**Hand-over after the visit: turning drive for shelf-carrying vehicles**

The customer supplies drive units to builders of under-ride AGVs, who bolt them into their own vehicles. They need a geared servo drive with an output pinion. It turns the slewing ring under the shelf table, so that the shelf keeps its heading while the vehicle turns. The ring carries the shelf's weight.

- Volume: 400 a year. A middle-priced product.
- Output: 35 N m continuous at 75 rpm, 120 N m peak, endless both ways. Side load on the pinion: 3 kN at the middle of its teeth.
- With power off it must hold 50 N m.
- Play at the pinion: 25 arcminutes at most.
- Mounting: it hangs under a plate with a 100 mm H7 bore and is fitted from below. Eight M5 bolts on a 112 mm circle. The flange outline is 124 mm round with one flat 58 mm from the axis, centred on a bolt.
- Pinion: 40 teeth within a 96 mm tip circle, from 43 to 79 mm above the plate's underside. The ring will be cut to match.
- Room below the plate: 165 mm deep, within a 150 mm circle about the axis, cable plugs excepted. Mass: 8.5 kg at most.
- Supply: the vehicle's servo drive suits a 48 V, 400 W motor, 10 A, and 30 A for 3 s. It also has 5 V, and a 24 V switched output that drops to half after a moment. It reads RS-422 position signals. Its cables end in female plugs: M17 four-pole for power, M12 twelve-pole for signals.
- Warehouse air at 0 to 40 °C, dust, splashes from floor washing, no regreasing.

We are a turning and gear-cutting shop. We have no hob of module 2.25, and we can't grind or hone tooth flanks.

## Design

**What the torque and speed leave open**

A 400 W servo motor gives 1.27 N m at 3,000 rpm and 3.8 N m at peak. At 90% efficiency, the 120 N m peak needs a ratio of at least 120 / (3.8 × 0.9) = 35. The 75 rpm allows at most 3,000 / 75 = 40. I take 36:1, which gives 83 rpm, 1.27 × 36 × 0.9 = 41 N m continuous and 123 N m peak.

The pinion's base circle has a radius of 45.3 mm, so the peak puts 120 / 0.0453 = 2.65 kN on its teeth. The brief's 3 kN therefore governs the bearings.

**One line of pieces, from cap to pinion**

A motor beside the reducer would reach 49 + 68 = 117 mm from the pinion's axis, outside the circle's 75 mm. Motor and reducer therefore share one axis.

A strain wave set would fit and have less play. The usual ratios miss, though: 30:1 gives 103 N m at peak, and 50:1 only 60 rpm. A single planetary stage of 36:1 with a 12-tooth sun needs a 420-tooth ring, 336 mm across at module 0.8. Two planetary stages fit and suit our hobs and broaches.

**Two stages from one broach**

Both rings have 84 teeth of module 0.8, so one broach cuts both. Suns of 12 and 24 teeth give 8:1 and 4.5:1. The 12-tooth sun would be undercut, so the suns are shifted by +0.3 and the planets and rings by -0.3.

At peak, before losses, the second sun carries 3.8 × 8 = 30.4 N m. That is 30.4 / 0.0096 / 3 = 1.06 kN on each of three teeth, so the second stage is 16 mm wide. The first carries 0.26 kN a tooth and is 8 mm wide.

Suns and planets are 16MnCr5, hobbed and carburised, with flanks left as hobbed. The second ring is cut directly in the 42CrMo4 housing. The first is a separate 42CrMo4 ring shrunk into the 6061 adapter.

Three planets share a load only if something can give way. The first carrier and second sun therefore float as one, with 0.3 mm to each side and no bearing; the teeth centre them.

**Planets held at one end or two**

Each second planet loads its pin with 120 / (3 × 0.0216) = 1.85 kN. On an overhung 10 mm pin that is 1.85 kN × 8.7 mm = 16 N m, or 164 MPa, and the planet tilts. Held at both ends over 17.2 mm, the moment is half. The output carrier is therefore a one-piece 42CrMo4 cage with a window for each planet. Its pins slide in, and one keeper plate stops them from turning or dropping out. The first planets load their studs with only 0.53 kN, so those may overhang.

**Bearings against 3 kN**

Two 60 × 78 × 10 angular contact bearings stand back to back, one on each side of the second planets, 31.5 mm between their middles. The load acts 36 mm above the upper one. Reckoned at the rings' middles, that one takes 3 × 67.5 / 31.5 = 6.4 kN against a rating of 11.4 kN. Back-to-back contact widens the real base and lowers this. A ring nut sets the preload; its hardened, ground outside is also the output seal's track.

At the plate, 3 kN × 61 mm = 183 N m of tilt puts about 0.8 kN on the worst M5 bolt. The 100 mm pilot takes the side force.

**Forty teeth without the right hob**

Forty teeth on a 96 mm tip circle suit module 2.25. Our next hob is module 2.5 at 25 degrees. Cut with a shift of -1.5, it leaves teeth 4.9 mm deep with a 1.9 mm land. The ring must have the same module and angle and a shift to match, and the flanks slide more than unshifted ones.

**A motor with no room for a coupling**

The unit reaches 149 mm below the plate. A clamp coupling would add some 25 mm and break the 165 mm limit. The first sun is therefore pressed into the motor shaft: a ground shank keeps it true, and a knurled tip carries the torque at any angle.

The bought stator is shrunk into a 6063 extrusion with 0.1 mm of interference. At 90 °C the aluminium outgrows the steel by about 58 × 11.5e-6 × 70 = 0.05 mm, so half the nominal grip remains; at the H7 bore's upper limit it is 0.02 mm, less the stator's own tolerance. A 6202 bearing locates the shaft in front; a 6002 floats behind on a wave washer.

**Holding and sensing in the cap**

A brake on the output would need the full 50 N m. On the motor shaft it needs 50 / 36 = 1.4 N m, and a thin spring-applied brake of 1.6 N m fits in the cap. At half voltage its 8 W falls to 2 W. Below it a magnet on the shaft's end faces a sensor board, which sends A, B and index through an RS-422 driver.

**Leads that never turn**

Everything wired stands still, so no slip ring is needed. A box on the motor's back carries both sockets in its side. The phases pass through a keyed connector rated 15 A, and 30 A for a minute. The signal lead runs down through the rear shield to the board.

**Making 400 a year**

Castings don't pay at this volume. The round metal pieces are turned from bar or tube and, where needed, milled, hobbed or broached. Every other bore in the housing is wider than its tooth spaces, so the broach passes straight through. The motor housing is cut from extrusion, the connector box is milled, and its lid is laser cut.

**Closing it up, and opening it again**

The motor is built first, then the adapter with its ring goes on. The output carrier, loaded with planets, slides into the housing; bearing ring, upper bearing and top ring follow, and the nut is set last. The first stage is meshed in the open adapter and greased before the reducer is lowered over it. Brake, board and box follow. The encoder is zeroed before the cap closes.

In service, the cap, the box lid and the pinion each come off alone. The gears have no grease plug.

**Check against the brief**

- Continuous torque and speed: 41 N m at 83 rpm by calculation, but heat isn't shown. Motor temperature in 40 °C air is to be worked out, then tested.
- Peak torque: to be tested. It comes to 123 N m at the assumed 90% efficiency, a margin of only 3%; below 88% the drive would miss the 120 N m and need a ratio nearer 40:1.
- Side load of 3 kN: met on bearing load; bearing life is to be tested. Taking 11.4 kN as the dynamic rating, a constant 3 kN gives (11.4 / 6.4)³ = 5.65 million turns, or about 1,250 hours at 75 rpm. If the customer's duty is longer, the bearings must grow.
- Holding: met, 1.6 × 36 = 58 N m. The brake doesn't hold the 120 N m peak.
- Play: to be tested. I estimate 21 arcminutes, with 12 from the flanks. The encoder sits on the motor and can't see it.
- Plate, flange and pinion: met. Everything above the pilot is at most 98 mm wide, and the teeth run from 43 to 79 mm. The flat cuts one bolt hole open; that nut's seat must be worked out.
- Room: met, 149 mm deep and 68 mm from the axis at the lid's screw heads.
- Mass: met. The first estimate was 6.6 kg; the pieces add up to about 7.3 kg.
- Supply and plugs: met for power and plugs, with a 48 V, 400 W motor and M17 four-pin and M12 twelve-pin sockets. The encoder board is drawn bare; its RS-422 circuit must still be designed.
- Dust, splashes and grease for life: to be tested. Lip seals, O-rings, gaskets and sealant close the joints. The grease suits 0 to 40 °C, but blackened steel rusts when splashed; the exposed pieces need a coating.
- Price: not costed, but must be before release. The number of ground and geared pieces is the risk.

The ring gears are only quenched and tempered, so their wear needs watching in the life test.

design.py (build123d, millimetres) builds the pieces and their assembly, and ends with product, the parts list, where each made piece names the folder of its shop programs. Its other words: bodies: what moves as one, the first standing still; joins: how the copies of a body hold; joints: a tree, each at 0 in the pose drawn; couples: gears, screws, belts and cables; cables: drawn only; order: each copy with the way it comes from, and how far; show: about six seconds of the product at work; stands: false if it is held, hung or bolted down; mounted: what a wall, door or bench holds; planet: wheels on a carrier; part_of: the larger machine; yearly: how many are made in a year; spec: the ratings, loads, sizes and flows of such a product; turn: leaves its place by turning; drives: what moves each axis; tolerances: datums, sizes and fits that matter, by piece. Part 1 of 2:

FILE: design.py
"""AGV turntable drive: a 48 V servo motor with brake and encoder, a two-stage planetary reducer of 36:1, and a spur pinion."""

import math
from collections import namedtuple

from build123d import *


# ---- Fits, on the diameter
TRUE, SLIP, EASY = 0.02, 0.04, 0.08  # a spigot or pin is this much under its bore: a ground or finely turned one, a close one, an easy one
PRESS, SHRINK = 0.02, 0.08  # interference of steel in steel, and of steel in aluminium that is heated to take it
TIGHT = 0.035  # interference in an H7 bore where the fit alone holds the part: the rotor and the planet studs
STATOR_SHRINK = 0.1  # keeps the stator fast in its housing when the motor is hot
BOND = 0.03  # room for retaining compound
K5, N7, G6 = 0.01, 0.01, 0.02  # a journal is this much over its bearing's bore; a tight seat under its outside, a floating one over it
CLEAR = {2.5: 2.9, 3: 3.4, 4: 4.5, 5: 5.5, 8: 9}  # clearance holes, ISO 273
CORE = {2.5: 2.05, 3: 2.5, 4: 3.3, 5: 4.2, 8: 6.8, 16: 14.5}  # tap drills
CORD, SEAT_DEPTH, SEAT_WIDTH = 1.5, 1.2, 2  # O-rings, squeezed by a fifth
DOWEL_D, DOWEL_L, DOWEL_OUT, DOWEL_AIR = 4, 10, 3.5, 1  # ISO 8734, its free end, and the room under each end
DOWEL_TIGHT_D, DOWEL_SLIP_D = DOWEL_D - PRESS, DOWEL_D + PRESS  # holes for the fast and the free end

# ---- Levels of the outside, from the cap's underside
Z_PLATE, Z_REAR_SHIELD, Z_MOTOR, Z_FRONT_SHIELD, Z_ADAPTER = 27, 31, 36, 110, 118
Z_FLANGE, Z_FLANGE_TOP, Z_PILOT_TOP = 137, 149, 155
Z_BEARING_RING, Z_TOP_RING, Z_BODY_TOP, Z_BOSS_TOP = 168, 176, 184, 188
Z_OUTPUT, Z_TEETH, Z_TOP = 190, 192, 228

# ---- Pinion
Gear = namedtuple("Gear", "module teeth shift backlash pressure_angle", defaults=[20])
PINION_D = 96
PINION_GEAR = Gear(2.5, 40, -1.5, 0.1, 25)  # for a slewing ring of the same module and angle; the shop has no hob of module 2.25, so the next one is sunk in by the shift to cut the 40 teeth on this tip circle
HOB_TIP_R = 0.3  # in modules; it rounds the pinion's roots
PINION_BORE = 28
PINION_SCREWS, PINION_PCD, PINION_CBORE = 8, 48, 14.5
PINION_CBORE_DEPTH, PINION_HUB_D, PINION_SPIGOT_D, PINION_SPIGOT_L = 18, 60, 34, 4
PINION_THREAD, PINION_DRILL = 12, 15  # depths in the carrier

# ---- Reducer casing. Vehicle face: pilot 100 h7, and eight M5 bolts on a circle of 112 that go in from above and take nuts under the adapter
FLANGE_D, PILOT_D, BODY_D, BOSS_D = 124, 100, 98, 84
FLANGE_HOLES, FLANGE_PCD = 16, 112
FLAT_DEPTH = 4  # one flat, 44 wide, runs down flange and adapter and cuts the front hole open
LIP_R, RIM_EDGE, HOLE_EDGE = 0.2, 0.4, 0.3  # broken edges: that hole's lips, along the flat, and the holes' open mouths
Y_FLAT = FLAT_DEPTH - FLANGE_D / 2
RING_SCREWS, RING_PCD = 16, 91
RING_THREAD, RING_DRILL = 5.5, 7.5  # depths in the housing
POCKET_D, Z_POCKET = 92, 124  # the adapter's pocket for the first ring gear and the housing
RECESS_D, Z_RECESS = 70, 123  # room under the first planets
RING_BOSS_D, RING_BOSS_BORE, Z_RING1_TOP = 88, 72, 136.5  # the housing is centred on this boss of the first ring gear, steel on steel
MOTOR_THREAD, MOTOR_DRILL = 7.2, 8.4  # depths in the first ring gear
SCREW_SEAL_BORE, SCREW_SEAT_D = 6, 9.1  # an O-ring round each motor screw, under the first ring gear
RING_SPIGOT_D, SHOULDER_D = 82, 73  # bearing ring in the housing; bore of the main bearings' shoulders

# ---- Planetary stages, 8:1 and 4.5:1
MODULE, SHIFT, BACKLASH, PLANETS = 0.8, 0.3, 0.03, 3
SUN1, PLANET1 = Gear(MODULE, 12, SHIFT, 0.06), Gear(MODULE, 36, -SHIFT, BACKLASH)
SUN2, PLANET2 = Gear(MODULE, 24, SHIFT, 0.02), Gear(MODULE, 30, -SHIFT, BACKLASH)
RING_SPACES = Gear(MODULE, 84, -SHIFT, -BACKLASH)  # the spaces of both ring gears
RING_BORE = 65.5
RATIO1, RATIO2 = 1 + RING_SPACES.teeth / SUN1.teeth, 1 + RING_SPACES.teeth / SUN2.teeth
ORBIT1, ORBIT2 = MODULE * (SUN1.teeth + PLANET1.teeth) / 2, MODULE * (SUN2.teeth + PLANET2.teeth) / 2
WIDTH1, WIDTH2, WASHER_T, END_PLAY = 8, 16, 0.5, 0.2
WASHER1, WASHER2 = (8, 14), (10, 16)  # DIN 988
NEEDLE1, NEEDLE2 = (8, 12, 8), (10, 14, 15)  # HK0808 and HK1015: bore, outside, width; their studs and pins are ground to h5
SUN_CONE = 2  # each sun ends in a cone, down to below its roots, that finds the middle of its planets
# The gear room, 80 cm3 free, takes 30 g of synthetic EP gear grease, DIN 51502 KPHC1K-40, for life; the grease is not drawn

# ---- Bearings and seals: bore, outside, width
MAIN_BEARING, MAIN_BALL, MAIN_BALLS = (60, 78, 10), 4.5, 28  # 71812
FRONT_BEARING, REAR_BEARING = (15, 35, 11), (15, 32, 9)  # 6202, 6002
OUTPUT_SEAL, INPUT_SEAL = (68, 80, 7), (15, 26, 7)  # drawn as fitted; free, they stand 0.2 over their bores and under their shafts
Z_LOWER_MAIN, Z_UPPER_MAIN = 137.5, 169
Z_NUT = Z_UPPER_MAIN + MAIN_BEARING[2]

# ---- Output carrier and preload nut
Z_CARRIER, Z_CARRIER_PLATE, Z_WINDOW, Z_CARRIER_WELL = 135.5, 142.5, 148, 176
CARRIER_LIP_D, CARRIER_RECESS_D, SUN_ROOM_D = 65, 54, 22
WINDOW_H = WIDTH2 + 2 * WASHER_T + END_PLAY
WINDOW_D, WINDOW_AT = 60, 39.3  # each window is the sweep of a side cutter, this far from the axis
Z_PLANET2 = Z_WINDOW + WASHER_T
Z_RING2_TOP = Z_PLANET2 + WIDTH2
NUT_PITCH, NUT_H, NUT_HOLES, NUT_HOLE_D, NUT_HOLE_DEPTH = 1, 10.5, 4, 2, 3
NUT_PILOT_L, NUT_LEAD_IN = 3, (1.5, 3)  # the nut is centred on the ground journal, and its taper opens the seal's lips from the air side
RELIEF_D, NUT_RELIEF_D, RELIEF_W, Z_RELIEF = 58.6, 60.8, 2, Z_NUT + NUT_PILOT_L

# ---- Second planets' pins. They slide in, so the main bearings' journal stays round; a keeper in a step of each stops it from turning or dropping
PIN2_L, PIN2_NOSE, PIN2_HOLE_D, PIN2_MOUTH = 32, (1, 2), NEEDLE2[0] + TRUE, 0.2  # the tapered nose gathers the thrust washers
PIN2_STEP, PIN2_FLAT = 2.8, 3  # the step's height, and its flat's distance from the pin's axis
Z_PIN2 = Z_CARRIER_PLATE - PIN2_STEP
PIN2_DEPTH = PIN2_L - PIN2_STEP + END_PLAY
KEEPER_D, KEEPER_BORE, KEEPER_T, KEEPER_PCD, KEEPER_THREAD, KEEPER_DRILL = 52, 24, 3.04, 38, 6, 8
KEEPER_SIDE = ORBIT2 - PIN2_FLAT - END_PLAY
SINK_D = 6.72  # head of ISO 10642 M3

# ---- First stage and second sun. First carrier and second sun float as one, with no bearing: the teeth centre them, so the planets of both stages share the load
FLOAT, END_FLOAT = 0.3, 0.5  # their room to each side, and along the axis
BUTTON_D, BUTTON_H = 3, 1  # the second sun's hard ends: the lower stands on the first sun, the upper stops under the output carrier
Z_CARRIER1, CARRIER1_D, CARRIER1_T, Z_CARRIER1_HUB = 133, 52, 5.5, 145
SQUARE, SQUARE_R, SQUARE_D = 11, 1.2, 14.4  # drive of the second sun: across flats, the hole's corners, across the turned corners
SQUARE_SHANK, SQUARE_LEAD_IN, SUN2_COLLAR_D = 11.05, 1.9, 17.4  # the first carrier hangs on this press fit; the lead-in runs to below the flats, so they don't shave the hole
PIN1_HEAD_D, PIN1_HEAD_T, PIN1_SHANK_D = 13, 1.5, 7
Z_PLANET1 = Z_CARRIER1 - END_PLAY - WASHER_T - WIDTH1
SUN1_SHANK_D, SUN1_SHANK_L, KNURL_D, KNURL_L = 7, 7, 6, 3  # a ground shank and a straight-knurled tip, pressed in at any angle; both end above the front bearing

# ---- Motor
MOTOR_W, MOTOR_FLAT, RECESS_R, EDGE_R = 68, 44, 4, 1.5
MOTOR_PCD, FLANGE_CORNER_R = 82, 5
FRONT_BLANK_D, REAR_BLANK_D = 93.5, 81.5  # rounds from which the square outlines are cut
PRY_NOTCH_D, PRY_NOTCH_DEPTH = 3, 0.8
MOTOR_SPIGOT_D, MOTOR_SPIGOT_L, EXTRUDED_BORE = 56, 3.5, 56
REGISTER_D, REGISTER_L = 59, 3  # the shields' spigots, g6 in H6, which centre the rotor in the stator; these and the cap plate are bedded in liquid sealant, which is not drawn
REGISTER_RUNOUT = 0.02  # of each register to the bearing's or the stator's seat
LOBE = (17, 29)  # place of a screw in a corner lobe
STATOR_D, STATOR_BORE, STACK_L, END_TURN, Z_STACK = 58, 33, 40, 7, 49
SLOTS, YOKE, TOOTH_W, SHOE_T, SLOT_MOUTH, COIL_T = 12, 3.5, 4.6, 1.2, 2, 2.4
POLES, AIR_GAP, MAGNET_T, ROTOR_BORE = 10, 0.5, 2.5, 18
Z_FRONT_BEARING, Z_REAR_BEARING, WAVE_H = 102, 32, 1.6
FRONT_HUB_D, Z_FRONT_HUB, FRONT_WEB_BORE = 44, 97.4, 23
CLIP_T, CLIP_GROOVE_D, CLIP_GROOVE_W = 1.5, 37, 1.6  # DIN 472, 35 x 1.5
REAR_HUB_D, Z_REAR_HUB, REAR_WEB_BORE = 38, 28, 12
Z_SHAFT, Z_SHAFT_TOP, TAIL_D, SHAFT_NECK_D, SHAFT_COLLAR_D = 13.5, 123.3, 8, 17.6, 20
TRACK_D = INPUT_SEAL[0] - 0.02  # the first sun swells the seal's track by 0.01, and the front bearing still slides over it
KEY_W, KEY_L, KEY_DEPTH, Z_KEY = 2, 8, 1.2, 21.5  # DIN 6885

# ---- Cap, brake and encoder
CAP_D, CAP_PCD, NOTCH_W, NOTCH_H = 92, 86.6, 6, 3
CAP_TURN, CAP_SPREAD = 4, 60  # the screws stand in two opposite pairs: their turn from the motor's faces, and the angle within each
CAP_BORE, CAP_FLOOR, LIP_BORE, LIP_L, HEAD_HOLE_D = 78, 2, 75, 2.5, 7.5
BRAKE_D, BRAKE_L, BRAKE_PCD, BRAKE_HUB_D, BRAKE_SLEEVE_D = 58, 16.5, 50, 14, 5.5
BRAKE_CBORE_D, BRAKE_CBORE_DEPTH = 6, 2  # the screws' heads are sunk, clear of the board
BRAKE_FLANGE, BRAKE_DISC, BRAKE_PLATE, BRAKE_GAP = 1.5, 2.5, 2.5, 0.2  # drawn released, as while the motor runs
HOLDER_D, HOLDER_H, STEM_D, STEM_L, MAGNET_D, MAGNET_H = 7.8, 4, 3, 5, 6, 2.5  # the brake's hub slides off over the holder
STANDOFF_L, STANDOFF_STUD, STANDOFF_AF, STANDOFF_DEPTH = 20, 8, 5.5, 6
BOARD_D, BOARD_T, BOARD_HOLE_D = 76, 1.6, 3.2
Z_BOARD = Z_PLATE - STANDOFF_L - BOARD_T
WAY_Y, WAY_L, WAY_W = 30.5, 17, 4  # the leads' way through rear shield and plate
SIGNAL_PLUG, SENSOR_PLUG, BRAKE_PLUG = (-6, 31.5), (6, 31.5), (34, 0)  # JST SH headers on the board
HEADER_H, PLUG_H = 2.9, 2.1  # a header, and what its plug stands out of it

# ---- Connector box on the motor's back, with its sockets in one side; it is wired in place, through its lid
BOX_W, BOX_H, BOX_DEEP, BOX_R, BOX_FLOOR, Z_BOX = 40, 72, 25, 4, 4, 68
ROOM_W, ROOM_H, ROOM_R, OPENING_W, OPENING_R = 30, 64, 8, 18, 4.5  # the room, and the opening in its floor
BOX_SCREW_X, BOX_SCREW_Z, BOX_THREAD, BOX_DRILL = 12, 22, 4.8, 5.6
LID_T, LID_SCREW_X, LID_SCREW_Z, LID_THREAD, LID_DRILL = 3.04, 15.5, 31, 6.5, 8
GASKET_T, GASKET_SEAT, GASKET_ROOM, BOX_RIM = 2, 1.6, 0.5, 1  # a rim round each gasket limits the squeeze to a fifth
SOCKET_THREAD, SOCKET_PITCH, SOCKET_SPACING, SOCKET_AXIS = 16, 1.5, 32, 12.5
SOCKET_TAIL, SOCKET_AF, SOCKET_HEX_H = (BOX_W - ROOM_W) / 2, 20, 4
PHASE_W, PHASE_T, PHASE_L, PHASE_NOSE, PHASE_PITCH = 13.3, 5.3, 9, 5, 3.5  # each half of the phases' connector, MR30
X_PHASES, Y_PHASES, Z_PHASES = 0.5, 41.5, 62.5  # where its halves meet
LEAD_NOTCH_H, LEAD_NOTCH_R, EARTH_X, Z_EARTH = 12, 3, -5, 62
TAG_T, TAG_L, TAG_BARREL = 0.8, 10.5, 4  # the earth lead's ring terminal
Y_BOX = MOTOR_W / 2

# ---- Pose
OUTPUT_ANGLE = 6
CARRIER1_ANGLE = OUTPUT_ANGLE * RATIO2
ROTOR_ANGLE = CARRIER1_ANGLE * RATIO1

UP, DOWN = (Align.CENTER, Align.CENTER, Align.MIN), (Align.CENTER, Align.CENTER, Align.MAX)


# ---- Hole patterns
def polar(radius, angle):
    return radius * math.cos(math.radians(angle)), radius * math.sin(math.radians(angle))


def circle_of(pcd, count, start=0):
    return [polar(pcd / 2, start + 360 * k / count) for k in range(count)]


def pinwheel(x, y):
    return [(x, y), (-y, x), (-x, -y), (y, -x)]


def corners(x, y):
    return [(x, y), (-x, y), (-x, -y), (x, -y)]


PINION_AT = circle_of(PINION_PCD, PINION_SCREWS)
PINION_DOWEL_AT = polar(PINION_PCD / 2, 180 / PINION_SCREWS)
RING_SCREWS_AT = circle_of(RING_PCD, RING_SCREWS)
MOUNT_AT = circle_of(FLANGE_PCD, FLANGE_HOLES // 2)
ADAPTER_SCREWS_AT = circle_of(FLANGE_PCD, FLANGE_HOLES // 2, 360 / FLANGE_HOLES)
FLANGE_DOWEL_AT = polar(FLANGE_PCD / 2, 90 + 180 / FLANGE_HOLES)
MOTOR_SCREWS_AT = circle_of(MOTOR_PCD, 4, 45)
RING_DOWEL_AT = (0, MOTOR_PCD / 2)
PINS1_AT, PINS2_AT = circle_of(2 * ORBIT1, PLANETS), circle_of(2 * ORBIT2, PLANETS)
KEEPER_SCREWS_AT = circle_of(KEEPER_PCD, PLANETS, 180 / PLANETS)
NUT_HOLES_AT = circle_of((MAIN_BEARING[0] + OUTPUT_SEAL[0]) / 2, NUT_HOLES)
STANDOFFS_AT, TIES_AT = pinwheel(*LOBE), pinwheel(*LOBE[::-1])
PRY_NOTCH_AT = (0, -MOTOR_W / 2 - PRY_NOTCH_D / 2 + PRY_NOTCH_DEPTH)
CAP_ANGLES = [CAP_TURN + side + way * CAP_SPREAD / 2 for side in (90, 270) for way in (-1, 1)]
CAP_SCREWS_AT = [polar(CAP_PCD / 2, angle) for angle in CAP_ANGLES]
BRAKE_SCREWS_AT = circle_of(BRAKE_PCD, 3, 60)
BOX_SCREWS_AT, LID_SCREWS_AT = corners(BOX_SCREW_X, BOX_SCREW_Z), corners(LID_SCREW_X, LID_SCREW_Z)
BACK_HOLES_AT = [(x, Z_BOX + z) for x, z in BOX_SCREWS_AT]

# ---- Sockets, with pins, for the vehicle's female cable plugs
Socket = namedtuple("Socket", "thread nose mouth core contacts pin")  # coupling thread and its length, bores for the plug and the insert, the pins' places and size
SIGNAL_SOCKET = Socket(12, 10, 8.3, 8.3, circle_of(6.3, 9, 110) + circle_of(2.4, 3, 90), 0.6)  # M12 x 1, A-coded, IEC 61076-2-101
POWER_SOCKET = Socket(17, 12, 14, 11, circle_of(5.8, 4, 45), 2)  # M17 x 1


# ---- Gear teeth
def tip_d(gear):
    return gear.module * (gear.teeth + 2 + 2 * gear.shift)


def flank(gear, inner, outer):
    """Radius and half the tooth's angle along an involute flank."""
    alpha = math.radians(gear.pressure_angle)
    base = gear.module * gear.teeth / 2 * math.cos(alpha)
    at_base = (math.pi / 2 + 2 * gear.shift * math.tan(alpha) - gear.backlash / gear.module) / gear.teeth + math.tan(alpha) - alpha
    first, last = (math.sqrt((r / base) ** 2 - 1) for r in (inner, outer))
    rolls = [first + (last - first) * math.sqrt(k / 4) for k in range(5)]
    return [(base * math.hypot(1, t), math.degrees(at_base - t + math.atan(t))) for t in rolls]


def toothed(gear, side, root, start=0):
    """The outline of a wheel with these flanks, a tooth at the angle start."""
    pitch, edges = 360 / gear.teeth, []
    for k in range(gear.teeth):
        mid = start + k * pitch
        rise, fall = [Vector(polar(r, mid - a)) for r, a in side], [Vector(polar(r, mid + a)) for r, a in side[::-1]]
        edges += [Edge.make_spline(rise), Edge.make_three_point_arc(rise[-1], polar(side[-1][0], mid), fall[0]), Edge.make_spline(fall),
                  Edge.make_three_point_arc(fall[-1], polar(root, mid + pitch / 2), polar(side[0][0], mid + pitch - side[0][1]))]
    return Face(Wire(edges))


def hobbed(gear):
    """A spur gear with round roots; its tips stand a little over, and end at the turned blank."""
    alpha, radius = math.radians(gear.pressure_angle), gear.module * gear.teeth / 2
    foot = math.hypot(radius * math.cos(alpha), radius * math.sin(alpha) - (1 - gear.shift) * gear.module / math.sin(alpha))
    return toothed(gear, flank(gear, foot, tip_d(gear) / 2 + 0.05), radius - (1.25 - gear.shift) * gear.module)


def root_curve(gear):
    """Radius and half the tooth's angle along the curve that the hob's rounded tip leaves, from the root up to the involute."""
    alpha, radius, tip = math.radians(gear.pressure_angle), gear.module * gear.teeth / 2, HOB_TIP_R * gear.module
    sunk = (1.25 - gear.shift) * gear.module - tip
    aside = math.pi * gear.module / 4 + gear.backlash / 2 - (1.25 * gear.module - tip) * math.tan(alpha) - tip / math.cos(alpha)
    points = []
    for k in range(5):
        rolled = (k + 1) / 5 * sunk / math.tan(alpha)
        reach = 1 + tip / math.hypot(rolled, sunk)
        x, y = rolled * reach, radius - sunk * reach
        points.append((math.hypot(x, y), 180 / gear.teeth - math.degrees(math.atan2(x, y) - (rolled - aside) / radius)))
    return points


def pinion_teeth():
    gear, root = PINION_GEAR, root_curve(PINION_GEAR)
    return toothed(gear, root + flank(gear, root[-1][0], PINION_D / 2 + 0.05)[1:], gear.module * (gear.teeth / 2 - 1.25 + gear.shift))


RING_FLANK = flank(RING_SPACES, RING_BORE / 2 - 0.1, tip_d(RING_SPACES) / 2 + MODULE / 4)


def ring_spaces():
    """What the broach takes out of a ring gear, which keeps a tooth on +x."""
    return toothed(RING_SPACES, RING_FLANK, RING_FLANK[0][0], 180 / RING_SPACES.teeth)


# ---- Turned blanks: the level of the lower face; outside and bore as steps of (diameter, level of its upper end[, chamfer there[, chamfer at its lower end]]); the usual chamfer
# A chamfer is one size at 45 degrees, or (depth, length) for a taper
Turned = namedtuple("Turned", "base outside bore edge")


def contour(blank, steps, way):
    """Radius and height along the outside (way 1) or the bore (way -1), from the bottom up, with its outer corners chamfered."""
    points, low = [], blank.base
    for k, (d, high, *own) in enumerate(steps):
        upper, lower = (*own, None, None)[:2]
        for z, other, along, wish in ((low, k - 1, 1, lower), (high, k + 1, -1, upper)):
            drop = way * (d - steps[other][0]) / 2 if 0 <= other < len(steps) else 9
            size = round(min(blank.edge, drop / 3, (high - low) / 3), 1) if wish is None else wish
            deep, long = size if isinstance(size, tuple) else (size, size)
            r, h = d / 2, z - blank.base
            points += [(r - way * deep, h), (r, h + along * long)][::along] if d and deep >= 0.2 else [(r, h)]
        low = high
    return [p for k, p in enumerate(points) if not k or math.dist(p, points[k - 1]) > 1e-6]


def half_section(blank):
    bore = blank.bore or [(0, blank.outside[-1][1])]
    with BuildSketch(Plane.XZ) as section:
        Polygon(*contour(blank, blank.outside, 1), *contour(blank, bore, -1)[::-1], align=None)
    return section.sketch


def height(blank):
    return blank.outside[-1][1] - blank.base


Z_HOUSING = Z_CARRIER1 + END_PLAY
Z_OUTPUT_SEAL = Z_BOSS_TOP - OUTPUT_SEAL[2]
Z_SPIGOT_TOP = Z_ADAPTER + MOTOR_SPIGOT_L
Z_INPUT_SEAL = Z_SPIGOT_TOP - INPUT_SEAL[2]
Z_REAR_HUB_TOP = Z_REAR_BEARING + REAR_BEARING[2]
Z_PIN1 = Z_PLANET1 - WASHER_T - PIN1_HEAD_T
Z_SHANK = Z_SHAFT_TOP - SUN1_SHANK_L
Z_SUN1 = Z_SHANK - KNURL_L
Z_SUN1_TOP = Z_PLANET1 + WIDTH1 + SUN_CONE
Z_SUN2_TOP = Z_RING2_TOP + WASHER_T + SUN_CONE
Z_SUN_ROOM = Z_SUN2_TOP + BUTTON_H + END_FLOAT

PINION = Turned(Z_OUTPUT - PINION_SPIGOT_L, [(PINION_SPIGOT_D - EASY, Z_OUTPUT), (PINION_HUB_D, Z_TEETH), (PINION_D, Z_TOP)], [(PINION_BORE, Z_TOP)], 0.5)
TOP_RING = Turned(Z_TOP_RING, [(BODY_D, Z_BODY_TOP), (BOSS_D, Z_BOSS_TOP)],
                  [(MAIN_BEARING[1] + 2 * SEAT_WIDTH, Z_TOP_RING + SEAT_DEPTH), (MAIN_BEARING[1] + SLIP, Z_NUT + 0.1), (SHOULDER_D, Z_OUTPUT_SEAL), (OUTPUT_SEAL[1], Z_BOSS_TOP)], 0.4)
BEARING_RING = Turned(Z_RING2_TOP + END_PLAY, [(RING_SPIGOT_D - 2 * SEAT_WIDTH, Z_RING2_TOP + SEAT_DEPTH), (RING_SPIGOT_D - SLIP, Z_BEARING_RING), (BODY_D, Z_TOP_RING)],
                      [(SHOULDER_D, Z_UPPER_MAIN), (MAIN_BEARING[1] - N7, Z_TOP_RING)], 0.4)
HOUSING = Turned(Z_HOUSING, [(POCKET_D - EASY, Z_FLANGE), (FLANGE_D, Z_FLANGE_TOP), (PILOT_D, Z_PILOT_TOP, 1), (BODY_D, Z_BEARING_RING)],
                 [(RING_BOSS_D, Z_RING1_TOP + END_PLAY), (MAIN_BEARING[1] - N7, Z_LOWER_MAIN + MAIN_BEARING[2]), (SHOULDER_D, Z_PLANET2), (RING_BORE, Z_RING2_TOP),
                  (RING_SPIGOT_D, Z_BEARING_RING)], 0.4)
ADAPTER = Turned(Z_ADAPTER, [(FLANGE_D, Z_FLANGE)],
                 [(MOTOR_SPIGOT_D + 2 * SEAT_WIDTH, Z_ADAPTER + SEAT_DEPTH), (MOTOR_SPIGOT_D, Z_RECESS), (RECESS_D, Z_POCKET), (POCKET_D, Z_FLANGE - SEAT_DEPTH),
                  (POCKET_D + 2 * SEAT_WIDTH, Z_FLANGE)], 0.4)
FIRST_RING = Turned(Z_POCKET, [(POCKET_D + SHRINK, Z_CARRIER1), (RING_BOSS_D - SLIP, Z_RING1_TOP, 0.6)], [(RING_BORE, Z_CARRIER1), (RING_BOSS_BORE, Z_RING1_TOP)], 0.4)
CARRIER = Turned(Z_CARRIER, [(CARRIER_LIP_D, Z_LOWER_MAIN), (MAIN_BEARING[0] + K5, Z_RELIEF + RELIEF_W / 2), (MAIN_BEARING[0], Z_OUTPUT, 0.8)],
                 [(CARRIER_RECESS_D, Z_CARRIER_PLATE), (SUN_ROOM_D, Z_SUN_ROOM), (0, Z_CARRIER_WELL), (PINION_SPIGOT_D, Z_OUTPUT)], 0.4)
NUT = Turned(Z_NUT, [(OUTPUT_SEAL[0], Z_NUT + NUT_H, 0.6, NUT_LEAD_IN)], [(MAIN_BEARING[0] + K5 + TRUE, Z_NUT + NUT_PILOT_L), (MAIN_BEARING[0], Z_NUT + NUT_H)], 0.3)
FIRST_CARRIER = Turned(Z_CARRIER1, [(CARRIER1_D, Z_CARRIER1 + CARRIER1_T), (SUN_ROOM_D - 2 * FLOAT, Z_CARRIER1_HUB)], [(SQUARE, Z_CARRIER1_HUB)], 0.4)
FIRST_PLANET = Turned(0, [(tip_d(PLANET1), WIDTH1)], [(NEEDLE1[1] - PRESS, WIDTH1)], 0.3)
SECOND_PLANET = Turned(0, [(tip_d(PLANET2), WIDTH2)], [(NEEDLE2[1] - PRESS, WIDTH2)], 0.3)
FIRST_SUN = Turned(Z_SUN1, [(KNURL_D + PRESS, Z_SHANK), (SUN1_SHANK_D + PRESS, Z_SHAFT_TOP, None, 0.3), (tip_d(SUN1), Z_SUN1_TOP, SUN_CONE)], [], 0.3)
SECOND_SUN = Turned(Z_SUN1_TOP, [(BUTTON_D, Z_SUN1_TOP + BUTTON_H), (SQUARE_D, Z_CARRIER1_HUB, None, SQUARE_LEAD_IN), (SUN2_COLLAR_D, Z_WINDOW), (tip_d(SUN2), Z_SUN2_TOP, SUN_CONE),
                                 (BUTTON_D, Z_SUN2_TOP + BUTTON_H)], [], 0.3)
PLANET_PIN = Turned(Z_PIN2, [(NEEDLE2[0], Z_PIN2 + PIN2_L, PIN2_NOSE)], [], 0.3)
PLANET_STUD = Turned(Z_PIN1, [(PIN1_HEAD_D, Z_PIN1 + PIN1_HEAD_T), (NEEDLE1[0], Z_CARRIER1), (PIN1_SHANK_D + TIGHT, Z_CARRIER1 + CARRIER1_T - END_PLAY)], [], 0.3)
SHAFT = Turned(Z_SHAFT, [(TAIL_D - PRESS, Z_REAR_BEARING - 0.5), (REAR_BEARING[0] + K5, Z_REAR_HUB_TOP), (SHAFT_NECK_D, Z_STACK), (ROTOR_BORE + TIGHT, Z_STACK + STACK_L),
                         (SHAFT_COLLAR_D, Z_FRONT_BEARING), (FRONT_BEARING[0] + K5 / 2, Z_FRONT_BEARING + FRONT_BEARING[2]), (TRACK_D, Z_SHAFT_TOP, 1)],
               [(STEM_D, Z_SHAFT + STEM_L + 1), (0, Z_SUN1 - 1), (KNURL_D, Z_SHANK - 0.5), (SUN1_SHANK_D, Z_SHAFT_TOP)], 0.3)
FRONT_SHIELD = Turned(Z_FRONT_HUB, [(FRONT_HUB_D, Z_FRONT_SHIELD - REGISTER_L), (REGISTER_D - TRUE, Z_FRONT_SHIELD), (FRONT_BLANK_D, Z_ADAPTER), (MOTOR_SPIGOT_D - SLIP, Z_SPIGOT_TOP)],
                      [(FRONT_BEARING[1], Z_FRONT_BEARING + FRONT_BEARING[2]), (FRONT_WEB_BORE, Z_INPUT_SEAL), (INPUT_SEAL[1], Z_SPIGOT_TOP)], 0.4)
MOTOR_HOUSING = Turned(Z_MOTOR, [(REAR_BLANK_D, Z_FRONT_SHIELD)],
                       [(REGISTER_D, Z_MOTOR + REGISTER_L + 0.5), (EXTRUDED_BORE, Z_STACK), (STATOR_D - STATOR_SHRINK, Z_STACK + STACK_L + 2, (REGISTER_D - STATOR_D + STATOR_SHRINK) / 2), (REGISTER_D, Z_FRONT_SHIELD)], 0.3)
REAR_SHIELD = Turned(Z_REAR_HUB, [(REAR_HUB_D - SLIP, Z_REAR_SHIELD), (REAR_BLANK_D, Z_MOTOR), (REGISTER_D - TRUE, Z_MOTOR + REGISTER_L), (REAR_HUB_D, Z_REAR_HUB_TOP)],
                     [(REAR_WEB_BORE, Z_REAR_BEARING - WAVE_H, 0), (REAR_BEARING[1] + G6, Z_REAR_HUB_TOP)], 0.4)
CAP_PLATE = Turned(Z_PLATE - LIP_L, [(CAP_BORE - 0.1, Z_PLATE), (CAP_D, Z_REAR_SHIELD)], [(LIP_BORE, Z_PLATE), (REAR_HUB_D, Z_REAR_SHIELD)], 0.4)
CAP = Turned(0, [(CAP_D, Z_PLATE)], [(0, CAP_FLOOR), (CAP_BORE, Z_PLATE - SEAT_DEPTH), (CAP_BORE + 2 * SEAT_WIDTH, Z_PLATE)], 0.4)
HOLDER = Turned(Z_SHAFT - HOLDER_H, [(HOLDER_D, Z_SHAFT), (STEM_D - BOND, Z_SHAFT + STEM_L)], [(MAGNET_D + 0.1, Z_SHAFT - HOLDER_H + MAGNET_H), (0, Z_SHAFT + STEM_L)], 0.2)


def motor_outline():
    """The square of the motor, with its corners recessed for the screws."""
    with BuildSketch() as outline:
        Rectangle(MOTOR_W, MOTOR_FLAT)
        Rectangle(MOTOR_FLAT, MOTOR_W)
        fillet(outline.vertices().group_by(SortBy.DISTANCE)[0], RECESS_R)
        fillet(outline.vertices().group_by(SortBy.DISTANCE)[-1], EDGE_R)
    return outline.sketch


def flange_outline(screw_hole):
    """Flange and adapter from above: the flat and the sixteen holes. The round rim stands a little over, and ends at the turned blank."""
    with BuildSketch() as outline:
        Circle(FLANGE_D / 2 + 1)
        with Locations((0, Y_FLAT)):
            Rectangle(FLANGE_D, FLANGE_D, align=(Align.CENTER, Align.MAX), mode=Mode.SUBTRACT)
        with Locations(*MOUNT_AT):
            Circle(CLEAR[5] / 2, mode=Mode.SUBTRACT)
        fillet(outline.vertices().sort_by_distance((0, Y_FLAT))[:2], LIP_R)
        with Locations(*ADAPTER_SCREWS_AT):
            Circle(screw_hole / 2, mode=Mode.SUBTRACT)
    return outline.sketch


def flat_edges(low, high):
    """The section of the chamfers along the flat's lower and upper edge."""
    with BuildSketch(Plane.YZ) as edges:
        with Locations((Y_FLAT - RIM_EDGE, low), (Y_FLAT - RIM_EDGE, high)):
            RegularPolygon(2 * RIM_EDGE, 4)
    return edges.sketch


def box_outline(inset=0, screws=()):
    with BuildSketch() as outline:
        RectangleRounded(BOX_W - 2 * inset, BOX_H - 2 * inset, BOX_R - inset)
        if screws:
            with Locations(*screws):
                Circle(CLEAR[3] / 2, mode=Mode.SUBTRACT)
    return outline.sketch


# ---- Made pieces of the reducer
def make_pinion():
    with BuildPart() as pinion:
        revolve(half_section(PINION), Axis.Z)
        extrude(pinion_teeth(), height(PINION), mode=Mode.INTERSECT)
        with Locations(Plane.XY.offset(height(PINION))), Locations(*PINION_AT):
            CounterBoreHole(CLEAR[8] / 2, PINION_CBORE / 2, PINION_CBORE_DEPTH)
        with Locations((*PINION_DOWEL_AT, PINION_SPIGOT_L)):
            Cylinder(DOWEL_SLIP_D / 2, DOWEL_OUT + DOWEL_AIR, align=UP, mode=Mode.SUBTRACT)
    return pinion.part


def make_top_ring():
    with BuildPart() as ring:
        revolve(half_section(TOP_RING), Axis.Z)
        with Locations(*RING_SCREWS_AT):
            Hole(CLEAR[3] / 2)
    return ring.part


def make_bearing_ring():
    with BuildPart() as ring:
        revolve(half_section(BEARING_RING), Axis.Z)
        with Locations(*RING_SCREWS_AT):
            Hole(CLEAR[3] / 2)
    return ring.part


def make_housing():
    with BuildPart() as housing:
        revolve(half_section(HOUSING), Axis.Z)
        extrude(flange_outline(5), height(HOUSING), mode=Mode.INTERSECT)
        extrude(flat_edges(Z_FLANGE - Z_HOUSING, Z_FLANGE_TOP - Z_HOUSING), FLANGE_D / 2, both=True, mode=Mode.SUBTRACT)
        for spots, d in ((MOUNT_AT, CLEAR[5]), (ADAPTER_SCREWS_AT, 5)):
            with Locations((0, 0, Z_FLANGE_TOP - Z_HOUSING)), Locations(*spots):
                Cone(0, d / 2 + HOLE_EDGE, d / 2 + HOLE_EDGE, align=DOWN, mode=Mode.SUBTRACT)
        with Locations(Plane.XY.offset(height(HOUSING))), Locations(*RING_SCREWS_AT):
            CounterBoreHole(CORE[3] / 2, 3 / 2, RING_THREAD, RING_DRILL)
        with Locations((*FLANGE_DOWEL_AT, Z_FLANGE - Z_HOUSING)):
            Cylinder(DOWEL_TIGHT_D / 2, DOWEL_L - DOWEL_OUT + DOWEL_AIR, align=UP, mode=Mode.SUBTRACT)
        extrude(ring_spaces(), height(HOUSING), mode=Mode.SUBTRACT)
    return housing.part


def make_adapter():
    with BuildPart() as adapter:
        revolve(half_section(ADAPTER), Axis.Z)
        extrude(flange_outline(CLEAR[5]), height(ADAPTER), mode=Mode.INTERSECT)
        extrude(flat_edges(0, height(ADAPTER)), FLANGE_D / 2, both=True, mode=Mode.SUBTRACT)
        with Locations(*MOUNT_AT):
            Cone(CLEAR[5] / 2 + HOLE_EDGE, 0, CLEAR[5] / 2 + HOLE_EDGE, align=UP, mode=Mode.SUBTRACT)
        with Locations(*MOTOR_SCREWS_AT):
            Hole(CLEAR[5] / 2)
            with Locations((0, 0, Z_POCKET - Z_ADAPTER)):
                Cylinder(SCREW_SEAT_D / 2, SEAT_DEPTH, align=DOWN, mode=Mode.SUBTRACT)
        with Locations((*FLANGE_DOWEL_AT, height(ADAPTER)), (*RING_DOWEL_AT, Z_POCKET - Z_ADAPTER)):
            Cylinder(DOWEL_SLIP_D / 2, DOWEL_OUT + DOWEL_AIR, align=DOWN, mode=Mode.SUBTRACT)
    return adapter.part


def make_first_ring_gear():
    with BuildPart() as ring:
        revolve(half_section(FIRST_RING), Axis.Z)
        with Locations(*MOTOR_SCREWS_AT):
            Cylinder(5 / 2, MOTOR_THREAD, align=UP, mode=Mode.SUBTRACT)
            Cylinder(CORE[5] / 2, MOTOR_DRILL, align=UP, mode=Mode.SUBTRACT)
        with Locations(RING_DOWEL_AT):
            Cylinder(DOWEL_TIGHT_D / 2, DOWEL_L - DOWEL_OUT + DOWEL_AIR, align=UP, mode=Mode.SUBTRACT)
        extrude(ring_spaces(), height(FIRST_RING), mode=Mode.SUBTRACT)
    return ring.part


def make_output_carrier():
    with BuildPart() as carrier:
        revolve(half_section(CARRIER), Axis.Z)
        with BuildSketch(Plane.XY.offset(Z_RELIEF - Z_CARRIER)):  # run-out of the nut's thread
            Circle(CARRIER_LIP_D / 2)
            Circle(RELIEF_D / 2, mode=Mode.SUBTRACT)
        extrude(amount=RELIEF_W, mode=Mode.SUBTRACT)
        with Locations((0, 0, Z_WINDOW - Z_CARRIER)), PolarLocations(WINDOW_AT, PLANETS):
            Cylinder(WINDOW_D / 2, WINDOW_H, align=UP, mode=Mode.SUBTRACT)
        with Locations((0, 0, Z_CARRIER_PLATE - Z_CARRIER)), Locations(*PINS2_AT):
            Cylinder(PIN2_HOLE_D / 2, PIN2_DEPTH, align=UP, mode=Mode.SUBTRACT)
            Cone(PIN2_HOLE_D / 2 + PIN2_MOUTH, PIN2_HOLE_D / 2, PIN2_MOUTH, align=UP, mode=Mode.SUBTRACT)
        with Locations((0, 0, Z_CARRIER_PLATE - Z_CARRIER)), Locations(*KEEPER_SCREWS_AT):
            Cylinder(3 / 2, KEEPER_THREAD, align=UP, mode=Mode.SUBTRACT)
            Cylinder(CORE[3] / 2, KEEPER_DRILL, align=UP, mode=Mode.SUBTRACT)
        with Locations(Plane.XY.offset(height(CARRIER))):
            with Locations(*PINION_AT):
                CounterBoreHole(CORE[8] / 2, 8 / 2, PINION_THREAD, PINION_DRILL)
            with Locations(PINION_DOWEL_AT):
                Hole(DOWEL_TIGHT_D / 2, DOWEL_L - DOWEL_OUT + DOWEL_AIR)
    return carrier.part


def make_planet_pin():
    with BuildPart() as pin:
        revolve(half_section(PLANET_PIN), Axis.Z)
        with Locations((-PIN2_FLAT, 0)):  # the keeper's step
            Box(NEEDLE2[0], NEEDLE2[0], PIN2_STEP, align=(Align.MAX, Align.CENTER, Align.MIN), mode=Mode.SUBTRACT)
    return pin.part


def make_pin_keeper():
    with BuildPart() as keeper:
        with BuildSketch():
            RegularPolygon(KEEPER_SIDE, PLANETS, major_radius=False, rotation=180 / PLANETS)
            Circle(KEEPER_D / 2, mode=Mode.INTERSECT)
            Circle(KEEPER_BORE / 2, mode=Mode.SUBTRACT)
        extrude(amount=KEEPER_T)
        with Locations(*[hanging(x, y, 0) for x, y in KEEPER_SCREWS_AT]):
            CounterSinkHole(CLEAR[3] / 2, SINK_D / 2, counter_sink_angle=90)
    return keeper.part


def make_preload_nut():
    # Its outside is the output seal's track: induction hardened, ground in one holding with the pilot, and left bright
    with BuildPart() as nut:
        revolve(half_section(NUT), Axis.Z)
        with Locations((0, 0, NUT_PILOT_L)):  # run-out between pilot and thread
            Cylinder(NUT_RELIEF_D / 2, RELIEF_W, align=UP, mode=Mode.SUBTRACT)
        with Locations(Plane.XY.offset(NUT_H)), Locations(*NUT_HOLES_AT):  # for a face spanner
            Hole(NUT_HOLE_D / 2, NUT_HOLE_DEPTH)
    return nut.part


def make_first_carrier():
    with BuildPart() as carrier:
        revolve(half_section(FIRST_CARRIER), Axis.Z)
        with Locations(*PINS1_AT):
            Hole(PIN1_SHANK_D / 2)
        with BuildSketch():
            RectangleRounded(SQUARE, SQUARE, SQUARE_R)
        extrude(amount=height(FIRST_CARRIER), mode=Mode.SUBTRACT)
    return carrier.part


def make_first_planet():
    with BuildPart() as planet:
        revolve(half_section(FIRST_PLANET), Axis.Z)
        extrude(hobbed(PLANET1), WIDTH1, mode=Mode.INTERSECT)
    return planet.part


def make_second_planet():
    with BuildPart() as planet:
        revolve(half_section(SECOND_PLANET), Axis.Z)
        extrude(hobbed(PLANET2), WIDTH2, mode=Mode.INTERSECT)
    return planet.part


def make_first_sun():
    with BuildPart() as sun:
        revolve(half_section(FIRST_SUN), Axis.Z)
        extrude(hobbed(SUN1), height(FIRST_SUN), mode=Mode.INTERSECT)
    return sun.part


def make_second_sun():
    with BuildPart() as sun:
        revolve(half_section(SECOND_SUN), Axis.Z)
        extrude(hobbed(SUN2), height(SECOND_SUN), mode=Mode.INTERSECT)
        with BuildSketch():  # the square that drives it
            Circle(SQUARE_D)
            Rectangle(SQUARE_SHANK, SQUARE_SHANK, mode=Mode.SUBTRACT)
        extrude(amount=Z_CARRIER1_HUB - SECOND_SUN.base, mode=Mode.SUBTRACT)
    return sun.part


def make_planet_stud():
    with BuildPart() as stud:
        revolve(half_section(PLANET_STUD), Axis.Z)
    return stud.part


# ---- Made pieces of the motor
def make_motor_shaft():
    with BuildPart() as shaft:
        revolve(half_section(SHAFT), Axis.Z)
        with BuildSketch(Plane.YZ.offset(TAIL_D / 2 - KEY_DEPTH)):
            with Locations((0, Z_KEY - Z_SHAFT)):
                SlotOverall(KEY_L, KEY_W - PRESS, rotation=90)  # P9
        extrude(amount=KEY_W, mode=Mode.SUBTRACT)
    return shaft.part


def make_front_shield():
    with BuildPart() as shield:
        revolve(half_section(FRONT_SHIELD), Axis.Z)
        with BuildSketch():
            RectangleRounded(MOTOR_W, MOTOR_W, FLANGE_CORNER_R)
        extrude(amount=height(FRONT_SHIELD), mode=Mode.INTERSECT)
        with Locations((0, 0, Z_FRONT_BEARING - Z_FRONT_HUB)):
            Cylinder(CLIP_GROOVE_D / 2, CLIP_GROOVE_W, align=DOWN, mode=Mode.SUBTRACT)
        with Locations(*MOTOR_SCREWS_AT):
            Hole(CLEAR[5] / 2)
        with Locations(*TIES_AT):
            Hole(4 / 2)
    return shield.part


def make_motor_housing():
    with BuildPart() as housing:
        revolve(half_section(MOTOR_HOUSING), Axis.Z)
        extrude(motor_outline(), height(MOTOR_HOUSING), mode=Mode.INTERSECT)
        with Locations(*TIES_AT):
            Hole(CLEAR[4] / 2)
        with BuildSketch(Plane.XZ):  # the leads' notch and the earth screw's hole in the back wall
            RectangleRounded(WAY_L, 2 * LEAD_NOTCH_H, LEAD_NOTCH_R)
            with Locations((EARTH_X, Z_EARTH - Z_MOTOR)):
                Circle(3 / 2)
        extrude(amount=-MOTOR_W, mode=Mode.SUBTRACT)
        with Locations(*[on_back(x, Y_BOX, z - Z_MOTOR) for x, z in BACK_HOLES_AT]):  # blind, so that no water follows the box's screws
            CounterBoreHole(CORE[3] / 2, 3 / 2, BOX_THREAD, BOX_DRILL)
    return housing.part


def make_rear_shield():
    with BuildPart() as shield:
        revolve(half_section(REAR_SHIELD), Axis.Z)
        extrude(motor_outline(), height(REAR_SHIELD), mode=Mode.INTERSECT)
        with Locations(*TIES_AT):
            Hole(CLEAR[4] / 2)
        with Locations(*STANDOFFS_AT):
            Hole(3 / 2)
        with Locations(PRY_NOTCH_AT):
            Hole(PRY_NOTCH_D / 2)
        with BuildSketch():
            with Locations((0, WAY_Y)):
                SlotOverall(WAY_L, WAY_W)
        extrude(amount=height(REAR_SHIELD), mode=Mode.SUBTRACT)
    return shield.part


def make_cap_plate():
    with BuildPart() as plate:
        revolve(half_section(CAP_PLATE), Axis.Z)
        for spots, d in ((TIES_AT, HEAD_HOLE_D), (STANDOFFS_AT, CLEAR[3]), (BRAKE_SCREWS_AT, 3), (CAP_SCREWS_AT, 2.5)):
            with Locations(*spots):
                Hole(d / 2)
        with BuildSketch():
            with Locations((0, WAY_Y)):
                SlotOverall(WAY_L, WAY_W)
        extrude(amount=height(CAP_PLATE), mode=Mode.SUBTRACT)
    return plate.part


def make_cap():
    with BuildPart() as cap:
        revolve(half_section(CAP), Axis.Z)
        with Locations(*CAP_SCREWS_AT):
            Hole(CLEAR[2.5] / 2)
        with BuildSketch():  # the screws' heads lie in notches of the rim
            with Locations(*[Location(polar((CAP_PCD + NOTCH_W) / 2, angle), angle) for angle in CAP_ANGLES]):
                SlotCenterToCenter(NOTCH_W, NOTCH_W)
        extrude(amount=NOTCH_H, mode=Mode.SUBTRACT)
    return cap.part


def make_magnet_holder():
    with BuildPart() as holder:
        revolve(half_section(HOLDER), Axis.Z)
    return holder.part


def make_encoder_board():
    with BuildPart() as board:
        Cylinder(BOARD_D / 2, BOARD_T, align=UP)
        with Locations(*STANDOFFS_AT):
            Hole(BOARD_HOLE_D / 2)
    return board.part


def make_connector_box():
    with BuildPart() as box:
        extrude(box_outline(screws=BOX_SCREWS_AT), BOX_DEEP)
        with BuildSketch(Plane.XY.offset(BOX_FLOOR)):
            RectangleRounded(ROOM_W, ROOM_H, ROOM_R)
        extrude(amount=BOX_DEEP, mode=Mode.SUBTRACT)
        with BuildSketch():
            RectangleRounded(OPENING_W, ROOM_H, OPENING_R)
        extrude(amount=BOX_FLOOR, mode=Mode.SUBTRACT)
        for z in (0, BOX_DEEP - GASKET_SEAT):  # the gaskets' seats
            extrude(Pos(Z=z) * box_outline(BOX_RIM), GASKET_SEAT, mode=Mode.SUBTRACT)
        with Locations(Plane.XY.offset(BOX_DEEP - GASKET_SEAT)), Locations(*LID_SCREWS_AT):
            CounterBoreHole(CORE[3] / 2, 3 / 2, LID_THREAD, LID_DRILL)
        with Locations(Plane((-BOX_W / 2, 0, SOCKET_AXIS), x_dir=(0, 1, 0), z_dir=(-1, 0, 0))), GridLocations(SOCKET_SPACING, 0, 2, 1):
            Hole(SOCKET_THREAD / 2, SOCKET_TAIL)
    return box.part


def make_box_lid():
    with BuildPart() as lid:
        extrude(box_outline(screws=LID_SCREWS_AT), LID_T)
    return lid.part


def make_box_gasket():
    with BuildPart() as gasket:
        extrude(box_outline(BOX_RIM + GASKET_ROOM, BOX_SCREWS_AT), GASKET_T)
        with BuildSketch():
            RectangleRounded(OPENING_W, ROOM_H, OPENING_R)
        extrude(amount=GASKET_T, mode=Mode.SUBTRACT)
    return gasket.part


def make_lid_gasket():
    with BuildPart() as gasket:
        extrude(box_outline(BOX_RIM + GASKET_ROOM, LID_SCREWS_AT), GASKET_T)
        with BuildSketch():
            RectangleRounded(ROOM_W, ROOM_H, ROOM_R)
        extrude(amount=GASKET_T, mode=Mode.SUBTRACT)
    return gasket.part


# ---- Bought pieces
def make_cap_screw(d, length):
    head, key = {2.5: (4.5, 2), 3: (5.5, 2.5), 4: (7, 3), 5: (8.5, 4), 8: (13, 6)}[d]  # ISO 4762
    with BuildPart() as screw:
        Cylinder(head / 2, d, align=UP)
        Cylinder(d / 2, length, align=DOWN)
        ends = screw.edges().filter_by(GeomType.CIRCLE).sort_by(Axis.Z)
        chamfer([ends[0], ends[-1]], d / 10)
        with BuildSketch(Plane.XY.offset(d)):
            RegularPolygon(key / 2, 6, major_radius=False)
        extrude(amount=-0.55 * d, mode=Mode.SUBTRACT)
    return screw.part


def make_countersunk_screw(length):
    d, key, head = 3, 2, (SINK_D - 3) / 2  # ISO 10642 M3
    with BuildPart() as screw:
        Cylinder(d / 2, length, align=DOWN)
        chamfer(screw.edges().sort_by(Axis.Z)[0], d / 10)
        Cone(d / 2, SINK_D / 2, head, align=DOWN)
        with BuildSketch():
            RegularPolygon(key / 2, 6, major_radius=False)
        extrude(amount=-0.7 * head, mode=Mode.SUBTRACT)
    return screw.part


def make_ring(bore, outside, width, edge=0):
    """A plain ring or pin with chamfered ends."""
    with BuildPart() as ring:
        revolve(half_section(Turned(0, [(outside, width)], [(bore, width)], edge)), Axis.Z)
    return ring.part


def make_inner_ring(bore, outside, width):
    shoulder = bore + 0.32 * (outside - bore)
    with BuildPart() as ring:
        add(make_ring(bore, shoulder, width, 0.3))
        with Locations((0, 0, width / 2)):
            Torus((bore + outside) / 4, 0.14 * (outside - bore) + 0.02, mode=Mode.SUBTRACT)  # the raceway
    return ring.part


def make_outer_ring(bore, outside, width):
    shoulder = bore + 0.32 * (outside - bore)
    with BuildPart() as ring:
        add(make_ring(shoulder + 0.5, outside, width, 0.3))
        with Locations((0, 0, width / 2)):
            Torus((bore + outside) / 4, 0.14 * (outside - bore))  # the row of balls, between the shields
    return ring.part


def make_main_race(outer):
    """A ring of the angular contact bearing; the outer one has its full shoulder at z = 0."""
    bore, outside, width = MAIN_BEARING
    pitch = (bore + outside) / 2
    with BuildPart() as race:
        add(make_ring(pitch + 0.6 * MAIN_BALL, outside, width, 0.3) if outer else make_ring(bore, pitch - 0.6 * MAIN_BALL, width, 0.3))
        with Locations((0, 0, width / 2)):
            Torus(pitch / 2, 0.51 * MAIN_BALL, mode=Mode.SUBTRACT)
            if outer:
                Cylinder((pitch + 0.95 * MAIN_BALL) / 2, width, align=UP, mode=Mode.SUBTRACT)
    return race.part


def make_main_balls():
    bore, outside, width = MAIN_BEARING
    pitch = (bore + outside) / 4
    with BuildPart() as balls:
        with BuildSketch(Plane.XZ):  # the cage
            with Locations((pitch, width / 2 + 0.2 * MAIN_BALL)):
                Rectangle(0.35 * MAIN_BALL, 0.8 * MAIN_BALL)
        revolve(axis=Axis.Z)
        with Locations((0, 0, width / 2)), PolarLocations(pitch, MAIN_BALLS):
            Sphere(MAIN_BALL / 2)
    return balls.part

def make_needle_cup(bore, outside, width):
    with BuildPart() as cup:
        Cylinder(outside / 2, width)
        fillet(cup.edges().filter_by(GeomType.CIRCLE), 0.4)
        Cylinder(outside / 2 - 0.5, width - 1, mode=Mode.SUBTRACT)
        Hole(bore / 2 + 0.3)
    return cup.part


def make_needles(bore, outside, width):
    needle = (outside - bore) / 2 - 0.5
    middle = (bore + needle) / 2
    with BuildPart() as needles:
        Cylinder(middle + 0.25 * needle, width - 1.2)  # the cage
        Hole(middle - 0.2 * needle)
        with PolarLocations(middle, round(1.5 * bore + 3)):
            Cylinder(needle / 2 - 0.01, width - 2.2)
    return needles.part


def make_lip_seal(bore, outside, width, dust_lip=False):
    """Its air side lies on z = 0."""
    room = (outside - bore) / 2
    case = [(0.93, 0), (1, 0.1), (1, 0.9), (0.93, 1), (0.76, 1), (0.72, 0.95), (0.72, 0.28)]
    lip = [(0.3, 0.28), (0.25, 0.42), (0.3, 0.56), (0.3, 0.76), (0.36, 0.8), (0.36, 0.88), (0.3, 0.95), (0.23, 0.95), (0, 0.72), (0.2, 0.28), (0.22, 0)]
    with BuildPart() as seal:
        with BuildSketch(Plane.XZ):
            Polygon(*[(bore / 2 + a * room, b * width) for a, b in case], *[(bore / 2 + a * width, b * width) for a, b in lip], align=None)
            with Locations((bore / 2 + 0.34 * width, 0.66 * width)):
                Circle(0.07 * width)  # the garter spring
            if dust_lip:
                Polygon(*[(bore / 2 + a * width, b * width) for a, b in ((0.25, 0.02), (0.25, 0.2), (0, 0.1), (0, 0.04))], align=None)
        revolve(axis=Axis.Z)
    return seal.part


def make_o_ring(bore):
    with BuildPart() as ring:
        Torus((bore + CORD) / 2, CORD / 2)
    return ring.part


def make_circlip():
    outer, back, lug, gap, hole = CLIP_GROOVE_D / 2, 3.4, 5.4, 6.8, 2.5
    with BuildPart() as clip:
        with BuildSketch():
            Circle(outer)
            with Locations((0, -0.2 * back)):
                Circle(outer - 0.8 * back, mode=Mode.SUBTRACT)
            with Locations((0, -outer)):
                Rectangle(gap + 4 * hole, 2 * (lug + 1))
            Circle(outer, mode=Mode.INTERSECT)
            Rectangle(gap, outer, align=(Align.CENTER, Align.MAX), mode=Mode.SUBTRACT)
            with Locations((0, lug - outer - 1.5)), GridLocations(gap + 2 * hole, 0, 2, 1):
                Circle(hole / 2, mode=Mode.SUBTRACT)
        extrude(amount=CLIP_T)
    return clip.part


def make_wave_washer():
    inner, outer, sheet = 13.2, 15.8, 0.4
    wave = (WAVE_H - sheet) / 2
    rims = [Edge.make_spline([(*polar(r, a), wave + wave * math.cos(math.radians(3 * a))) for a in range(0, 360, 10)], periodic=True) for r in (inner, outer)]
    with BuildPart() as washer:
        extrude(Face.make_surface_from_curves(*rims), amount=sheet, dir=(0, 0, 1))
    return washer.part


def make_key():
    with BuildPart() as key:
        with BuildSketch():
            SlotOverall(KEY_L, KEY_W)
        extrude(amount=KEY_W)
    return key.part


def make_stator_stack():
    with BuildPart() as stack:
        with BuildSketch():
            Circle(STATOR_D / 2)
            Circle(STATOR_D / 2 - YOKE, mode=Mode.SUBTRACT)
            Circle(STATOR_BORE / 2 + SHOE_T)
            with PolarLocations((STATOR_D + STATOR_BORE) / 4, SLOTS):
                Rectangle((STATOR_D - STATOR_BORE) / 2 - SHOE_T, TOOTH_W)
            Circle(STATOR_BORE / 2, mode=Mode.SUBTRACT)
            with PolarLocations(STATOR_BORE / 2, SLOTS, 180 / SLOTS):
                Rectangle(3 * SHOE_T, SLOT_MOUTH, mode=Mode.SUBTRACT)
        extrude(amount=STACK_L)
    return stack.part


def make_stator_windings():
    inner, outer = STATOR_BORE / 2 + SHOE_T + 0.6, STATOR_D / 2 - YOKE - 0.9
    with BuildPart() as windings:
        with BuildSketch(*[Plane((*polar(inner, a), 0), x_dir=polar(1, a + 90), z_dir=polar(1, a)) for a in range(0, 360, 360 // SLOTS)]):  # a coil round each tooth
            with Locations((0, STACK_L / 2)):
                SlotOverall(STACK_L + 2 * END_TURN, TOOTH_W + 2 * COIL_T, rotation=90)
                Rectangle(TOOTH_W, STACK_L, mode=Mode.SUBTRACT)
        extrude(amount=outer - inner)
        with BuildSketch(Plane.XY.offset(1 - END_TURN)):  # the ring that connects the coils and takes the leads
            Circle(EXTRUDED_BORE / 2 - 1.2)
            Circle(outer - 1, mode=Mode.SUBTRACT)
        extrude(amount=END_TURN - 1.2)
    return windings.part


def make_rotor():
    outer = STATOR_BORE / 2 - AIR_GAP
    with BuildPart() as rotor:
        add(make_ring(ROTOR_BORE, 2 * outer, STACK_L, 0.3))
        with PolarLocations(outer, POLES):  # the gaps between the magnets
            Box(2 * MAGNET_T, 1.2, STACK_L, align=UP, mode=Mode.SUBTRACT)
    return rotor.part


def make_brake_body():
    """Flange, spacer sleeves and coil body; the mounting face is z = 0, and the brake hangs under it."""
    with BuildPart() as body:
        Cylinder(BRAKE_D / 2, BRAKE_FLANGE, align=DOWN)
        with Locations((0, 0, -BRAKE_L)):
            Cylinder(BRAKE_D / 2, BRAKE_L - BRAKE_FLANGE - BRAKE_DISC - BRAKE_PLATE - BRAKE_GAP, align=UP)
        with Locations(*BRAKE_SCREWS_AT):
            Cylinder(BRAKE_SLEEVE_D / 2, BRAKE_L, align=DOWN)
        with Locations(*[hanging(x, y, -BRAKE_L) for x, y in BRAKE_SCREWS_AT]):
            CounterBoreHole(3.2 / 2, BRAKE_CBORE_D / 2, BRAKE_CBORE_DEPTH)
        Hole(BRAKE_HUB_D / 2 + 0.5)
    return body.part


def make_brake_armature():
    with BuildPart() as plate:
        Cylinder(BRAKE_D / 2, BRAKE_PLATE, align=DOWN)
        Hole(BRAKE_HUB_D / 2 + 0.5)
        with Locations(*BRAKE_SCREWS_AT):
            Hole(BRAKE_SLEEVE_D / 2 + 0.05)
    return plate.part


def make_brake_disc():
    with BuildPart() as disc:
        Cylinder((BRAKE_PCD - BRAKE_SLEEVE_D) / 2 - 1, BRAKE_DISC, align=DOWN)
        Cylinder(BRAKE_HUB_D / 2, KEY_L, align=DOWN)
        Hole(TAIL_D / 2)
        Box(TAIL_D / 2 + 1, KEY_W, KEY_L, align=(Align.MIN, Align.CENTER, Align.MAX), mode=Mode.SUBTRACT)
    return disc.part


def make_standoff():
    with BuildPart() as standoff:
        with BuildSketch():
            RegularPolygon(STANDOFF_AF / 2, 6, major_radius=False)
        extrude(amount=STANDOFF_L)
        Cylinder(3 / 2, STANDOFF_STUD, align=DOWN)
        with Locations((0, 0, STANDOFF_L)):
            Hole(3 / 2, STANDOFF_DEPTH + 1)
    return standoff.part


def make_socket_shell(socket):
    """A panel socket that seats on z = 0; the plug's nut screws onto its nose."""
    with BuildPart() as shell:
        with BuildSketch():
            RegularPolygon(SOCKET_AF / 2, 6, major_radius=False)
        extrude(amount=SOCKET_HEX_H)
        Cylinder(socket.thread / 2, SOCKET_HEX_H + socket.nose, align=UP)
        chamfer(shell.edges().group_by(Axis.Z)[-1], 0.4)
        Cylinder(SOCKET_THREAD / 2, SOCKET_TAIL, align=DOWN)
        Hole(socket.core / 2)
        with Locations((0, 0, SOCKET_HEX_H)):
            Cylinder(socket.mouth / 2, socket.nose, align=UP, mode=Mode.SUBTRACT)
        with Locations((0, socket.mouth / 2, SOCKET_HEX_H + 1)):
            Box(0.9, 1.2, socket.nose - 2, align=UP)  # the coding key
    return shell.part


def make_socket_insert(socket):
    with BuildPart() as insert:
        with Locations((0, 0, SOCKET_HEX_H)):
            Cylinder(socket.core / 2, SOCKET_TAIL + SOCKET_HEX_H, align=DOWN)
            with Locations(*socket.contacts):
                Cylinder(socket.pin / 2, socket.nose - 3, align=UP)
    return insert.part


def phase_nose(play=0):
    """The section by which the halves of the phases' connector mate; two cut corners key it."""
    with BuildSketch() as nose:
        Rectangle(PHASE_W - 1.4 + play, PHASE_T - 1.4 + play)
        chamfer(nose.vertices().group_by(Axis.X)[-1], 1)
    return nose.sketch


def make_phase_plug():
    """The half on the winding's leads; the halves meet on z = 0."""
    with BuildPart() as plug:
        Box(PHASE_W, PHASE_T, PHASE_L, align=DOWN)
        extrude(phase_nose(), PHASE_NOSE)
    return plug.part


def make_phase_socket():
    with BuildPart() as socket:
        Box(PHASE_W, PHASE_T, PHASE_L, align=UP)
        extrude(phase_nose(0.1), PHASE_NOSE + 0.2, mode=Mode.SUBTRACT)
    return socket.part


def make_earth_tag():
    """A crimp ring terminal; the wire leaves along +x."""
    with BuildPart() as tag:
        with BuildSketch():
            Circle(3.3)
            Rectangle(6, 3.4, align=(Align.MIN, Align.CENTER))
            Circle(1.6, mode=Mode.SUBTRACT)
        extrude(amount=TAG_T)
        with BuildSketch(Plane.YZ.offset(TAG_L)):
            with Locations((0, TAG_BARREL / 2)):
                Circle(TAG_BARREL / 2)
                Circle(TAG_BARREL / 2 - TAG_T + 0.1, mode=Mode.SUBTRACT)
        extrude(amount=-5.5)
    return tag.part


def make_plug(pins):
    """A crimp housing of 1 mm pitch; z = 0 is the mouth of its header."""
    with BuildPart() as plug:
        Box(pins + 1, 2.8, PLUG_H, align=UP)
        Box(pins + 0.5, 1.4, 1.9, align=DOWN)
        with Locations((0, 0, PLUG_H)):
            Box(pins + 3, 1.2, 0.7, align=DOWN)  # the ears to pull it by
    return plug.part


# ---- Places
def level(z, turn=0):
    return Location((0, 0, z), (0, 0, turn))


def hanging(x, y, z):
    """For what is put in from below, or lies upside down."""
    return Location((x, y, z), (180, 0, 0))


def on_back(x, y, z):
    """For what stands on the motor's back: its z runs along +y, and its y upward."""
    return Location(Plane((x, y, z), x_dir=(-1, 0, 0), z_dir=(0, 1, 0)))
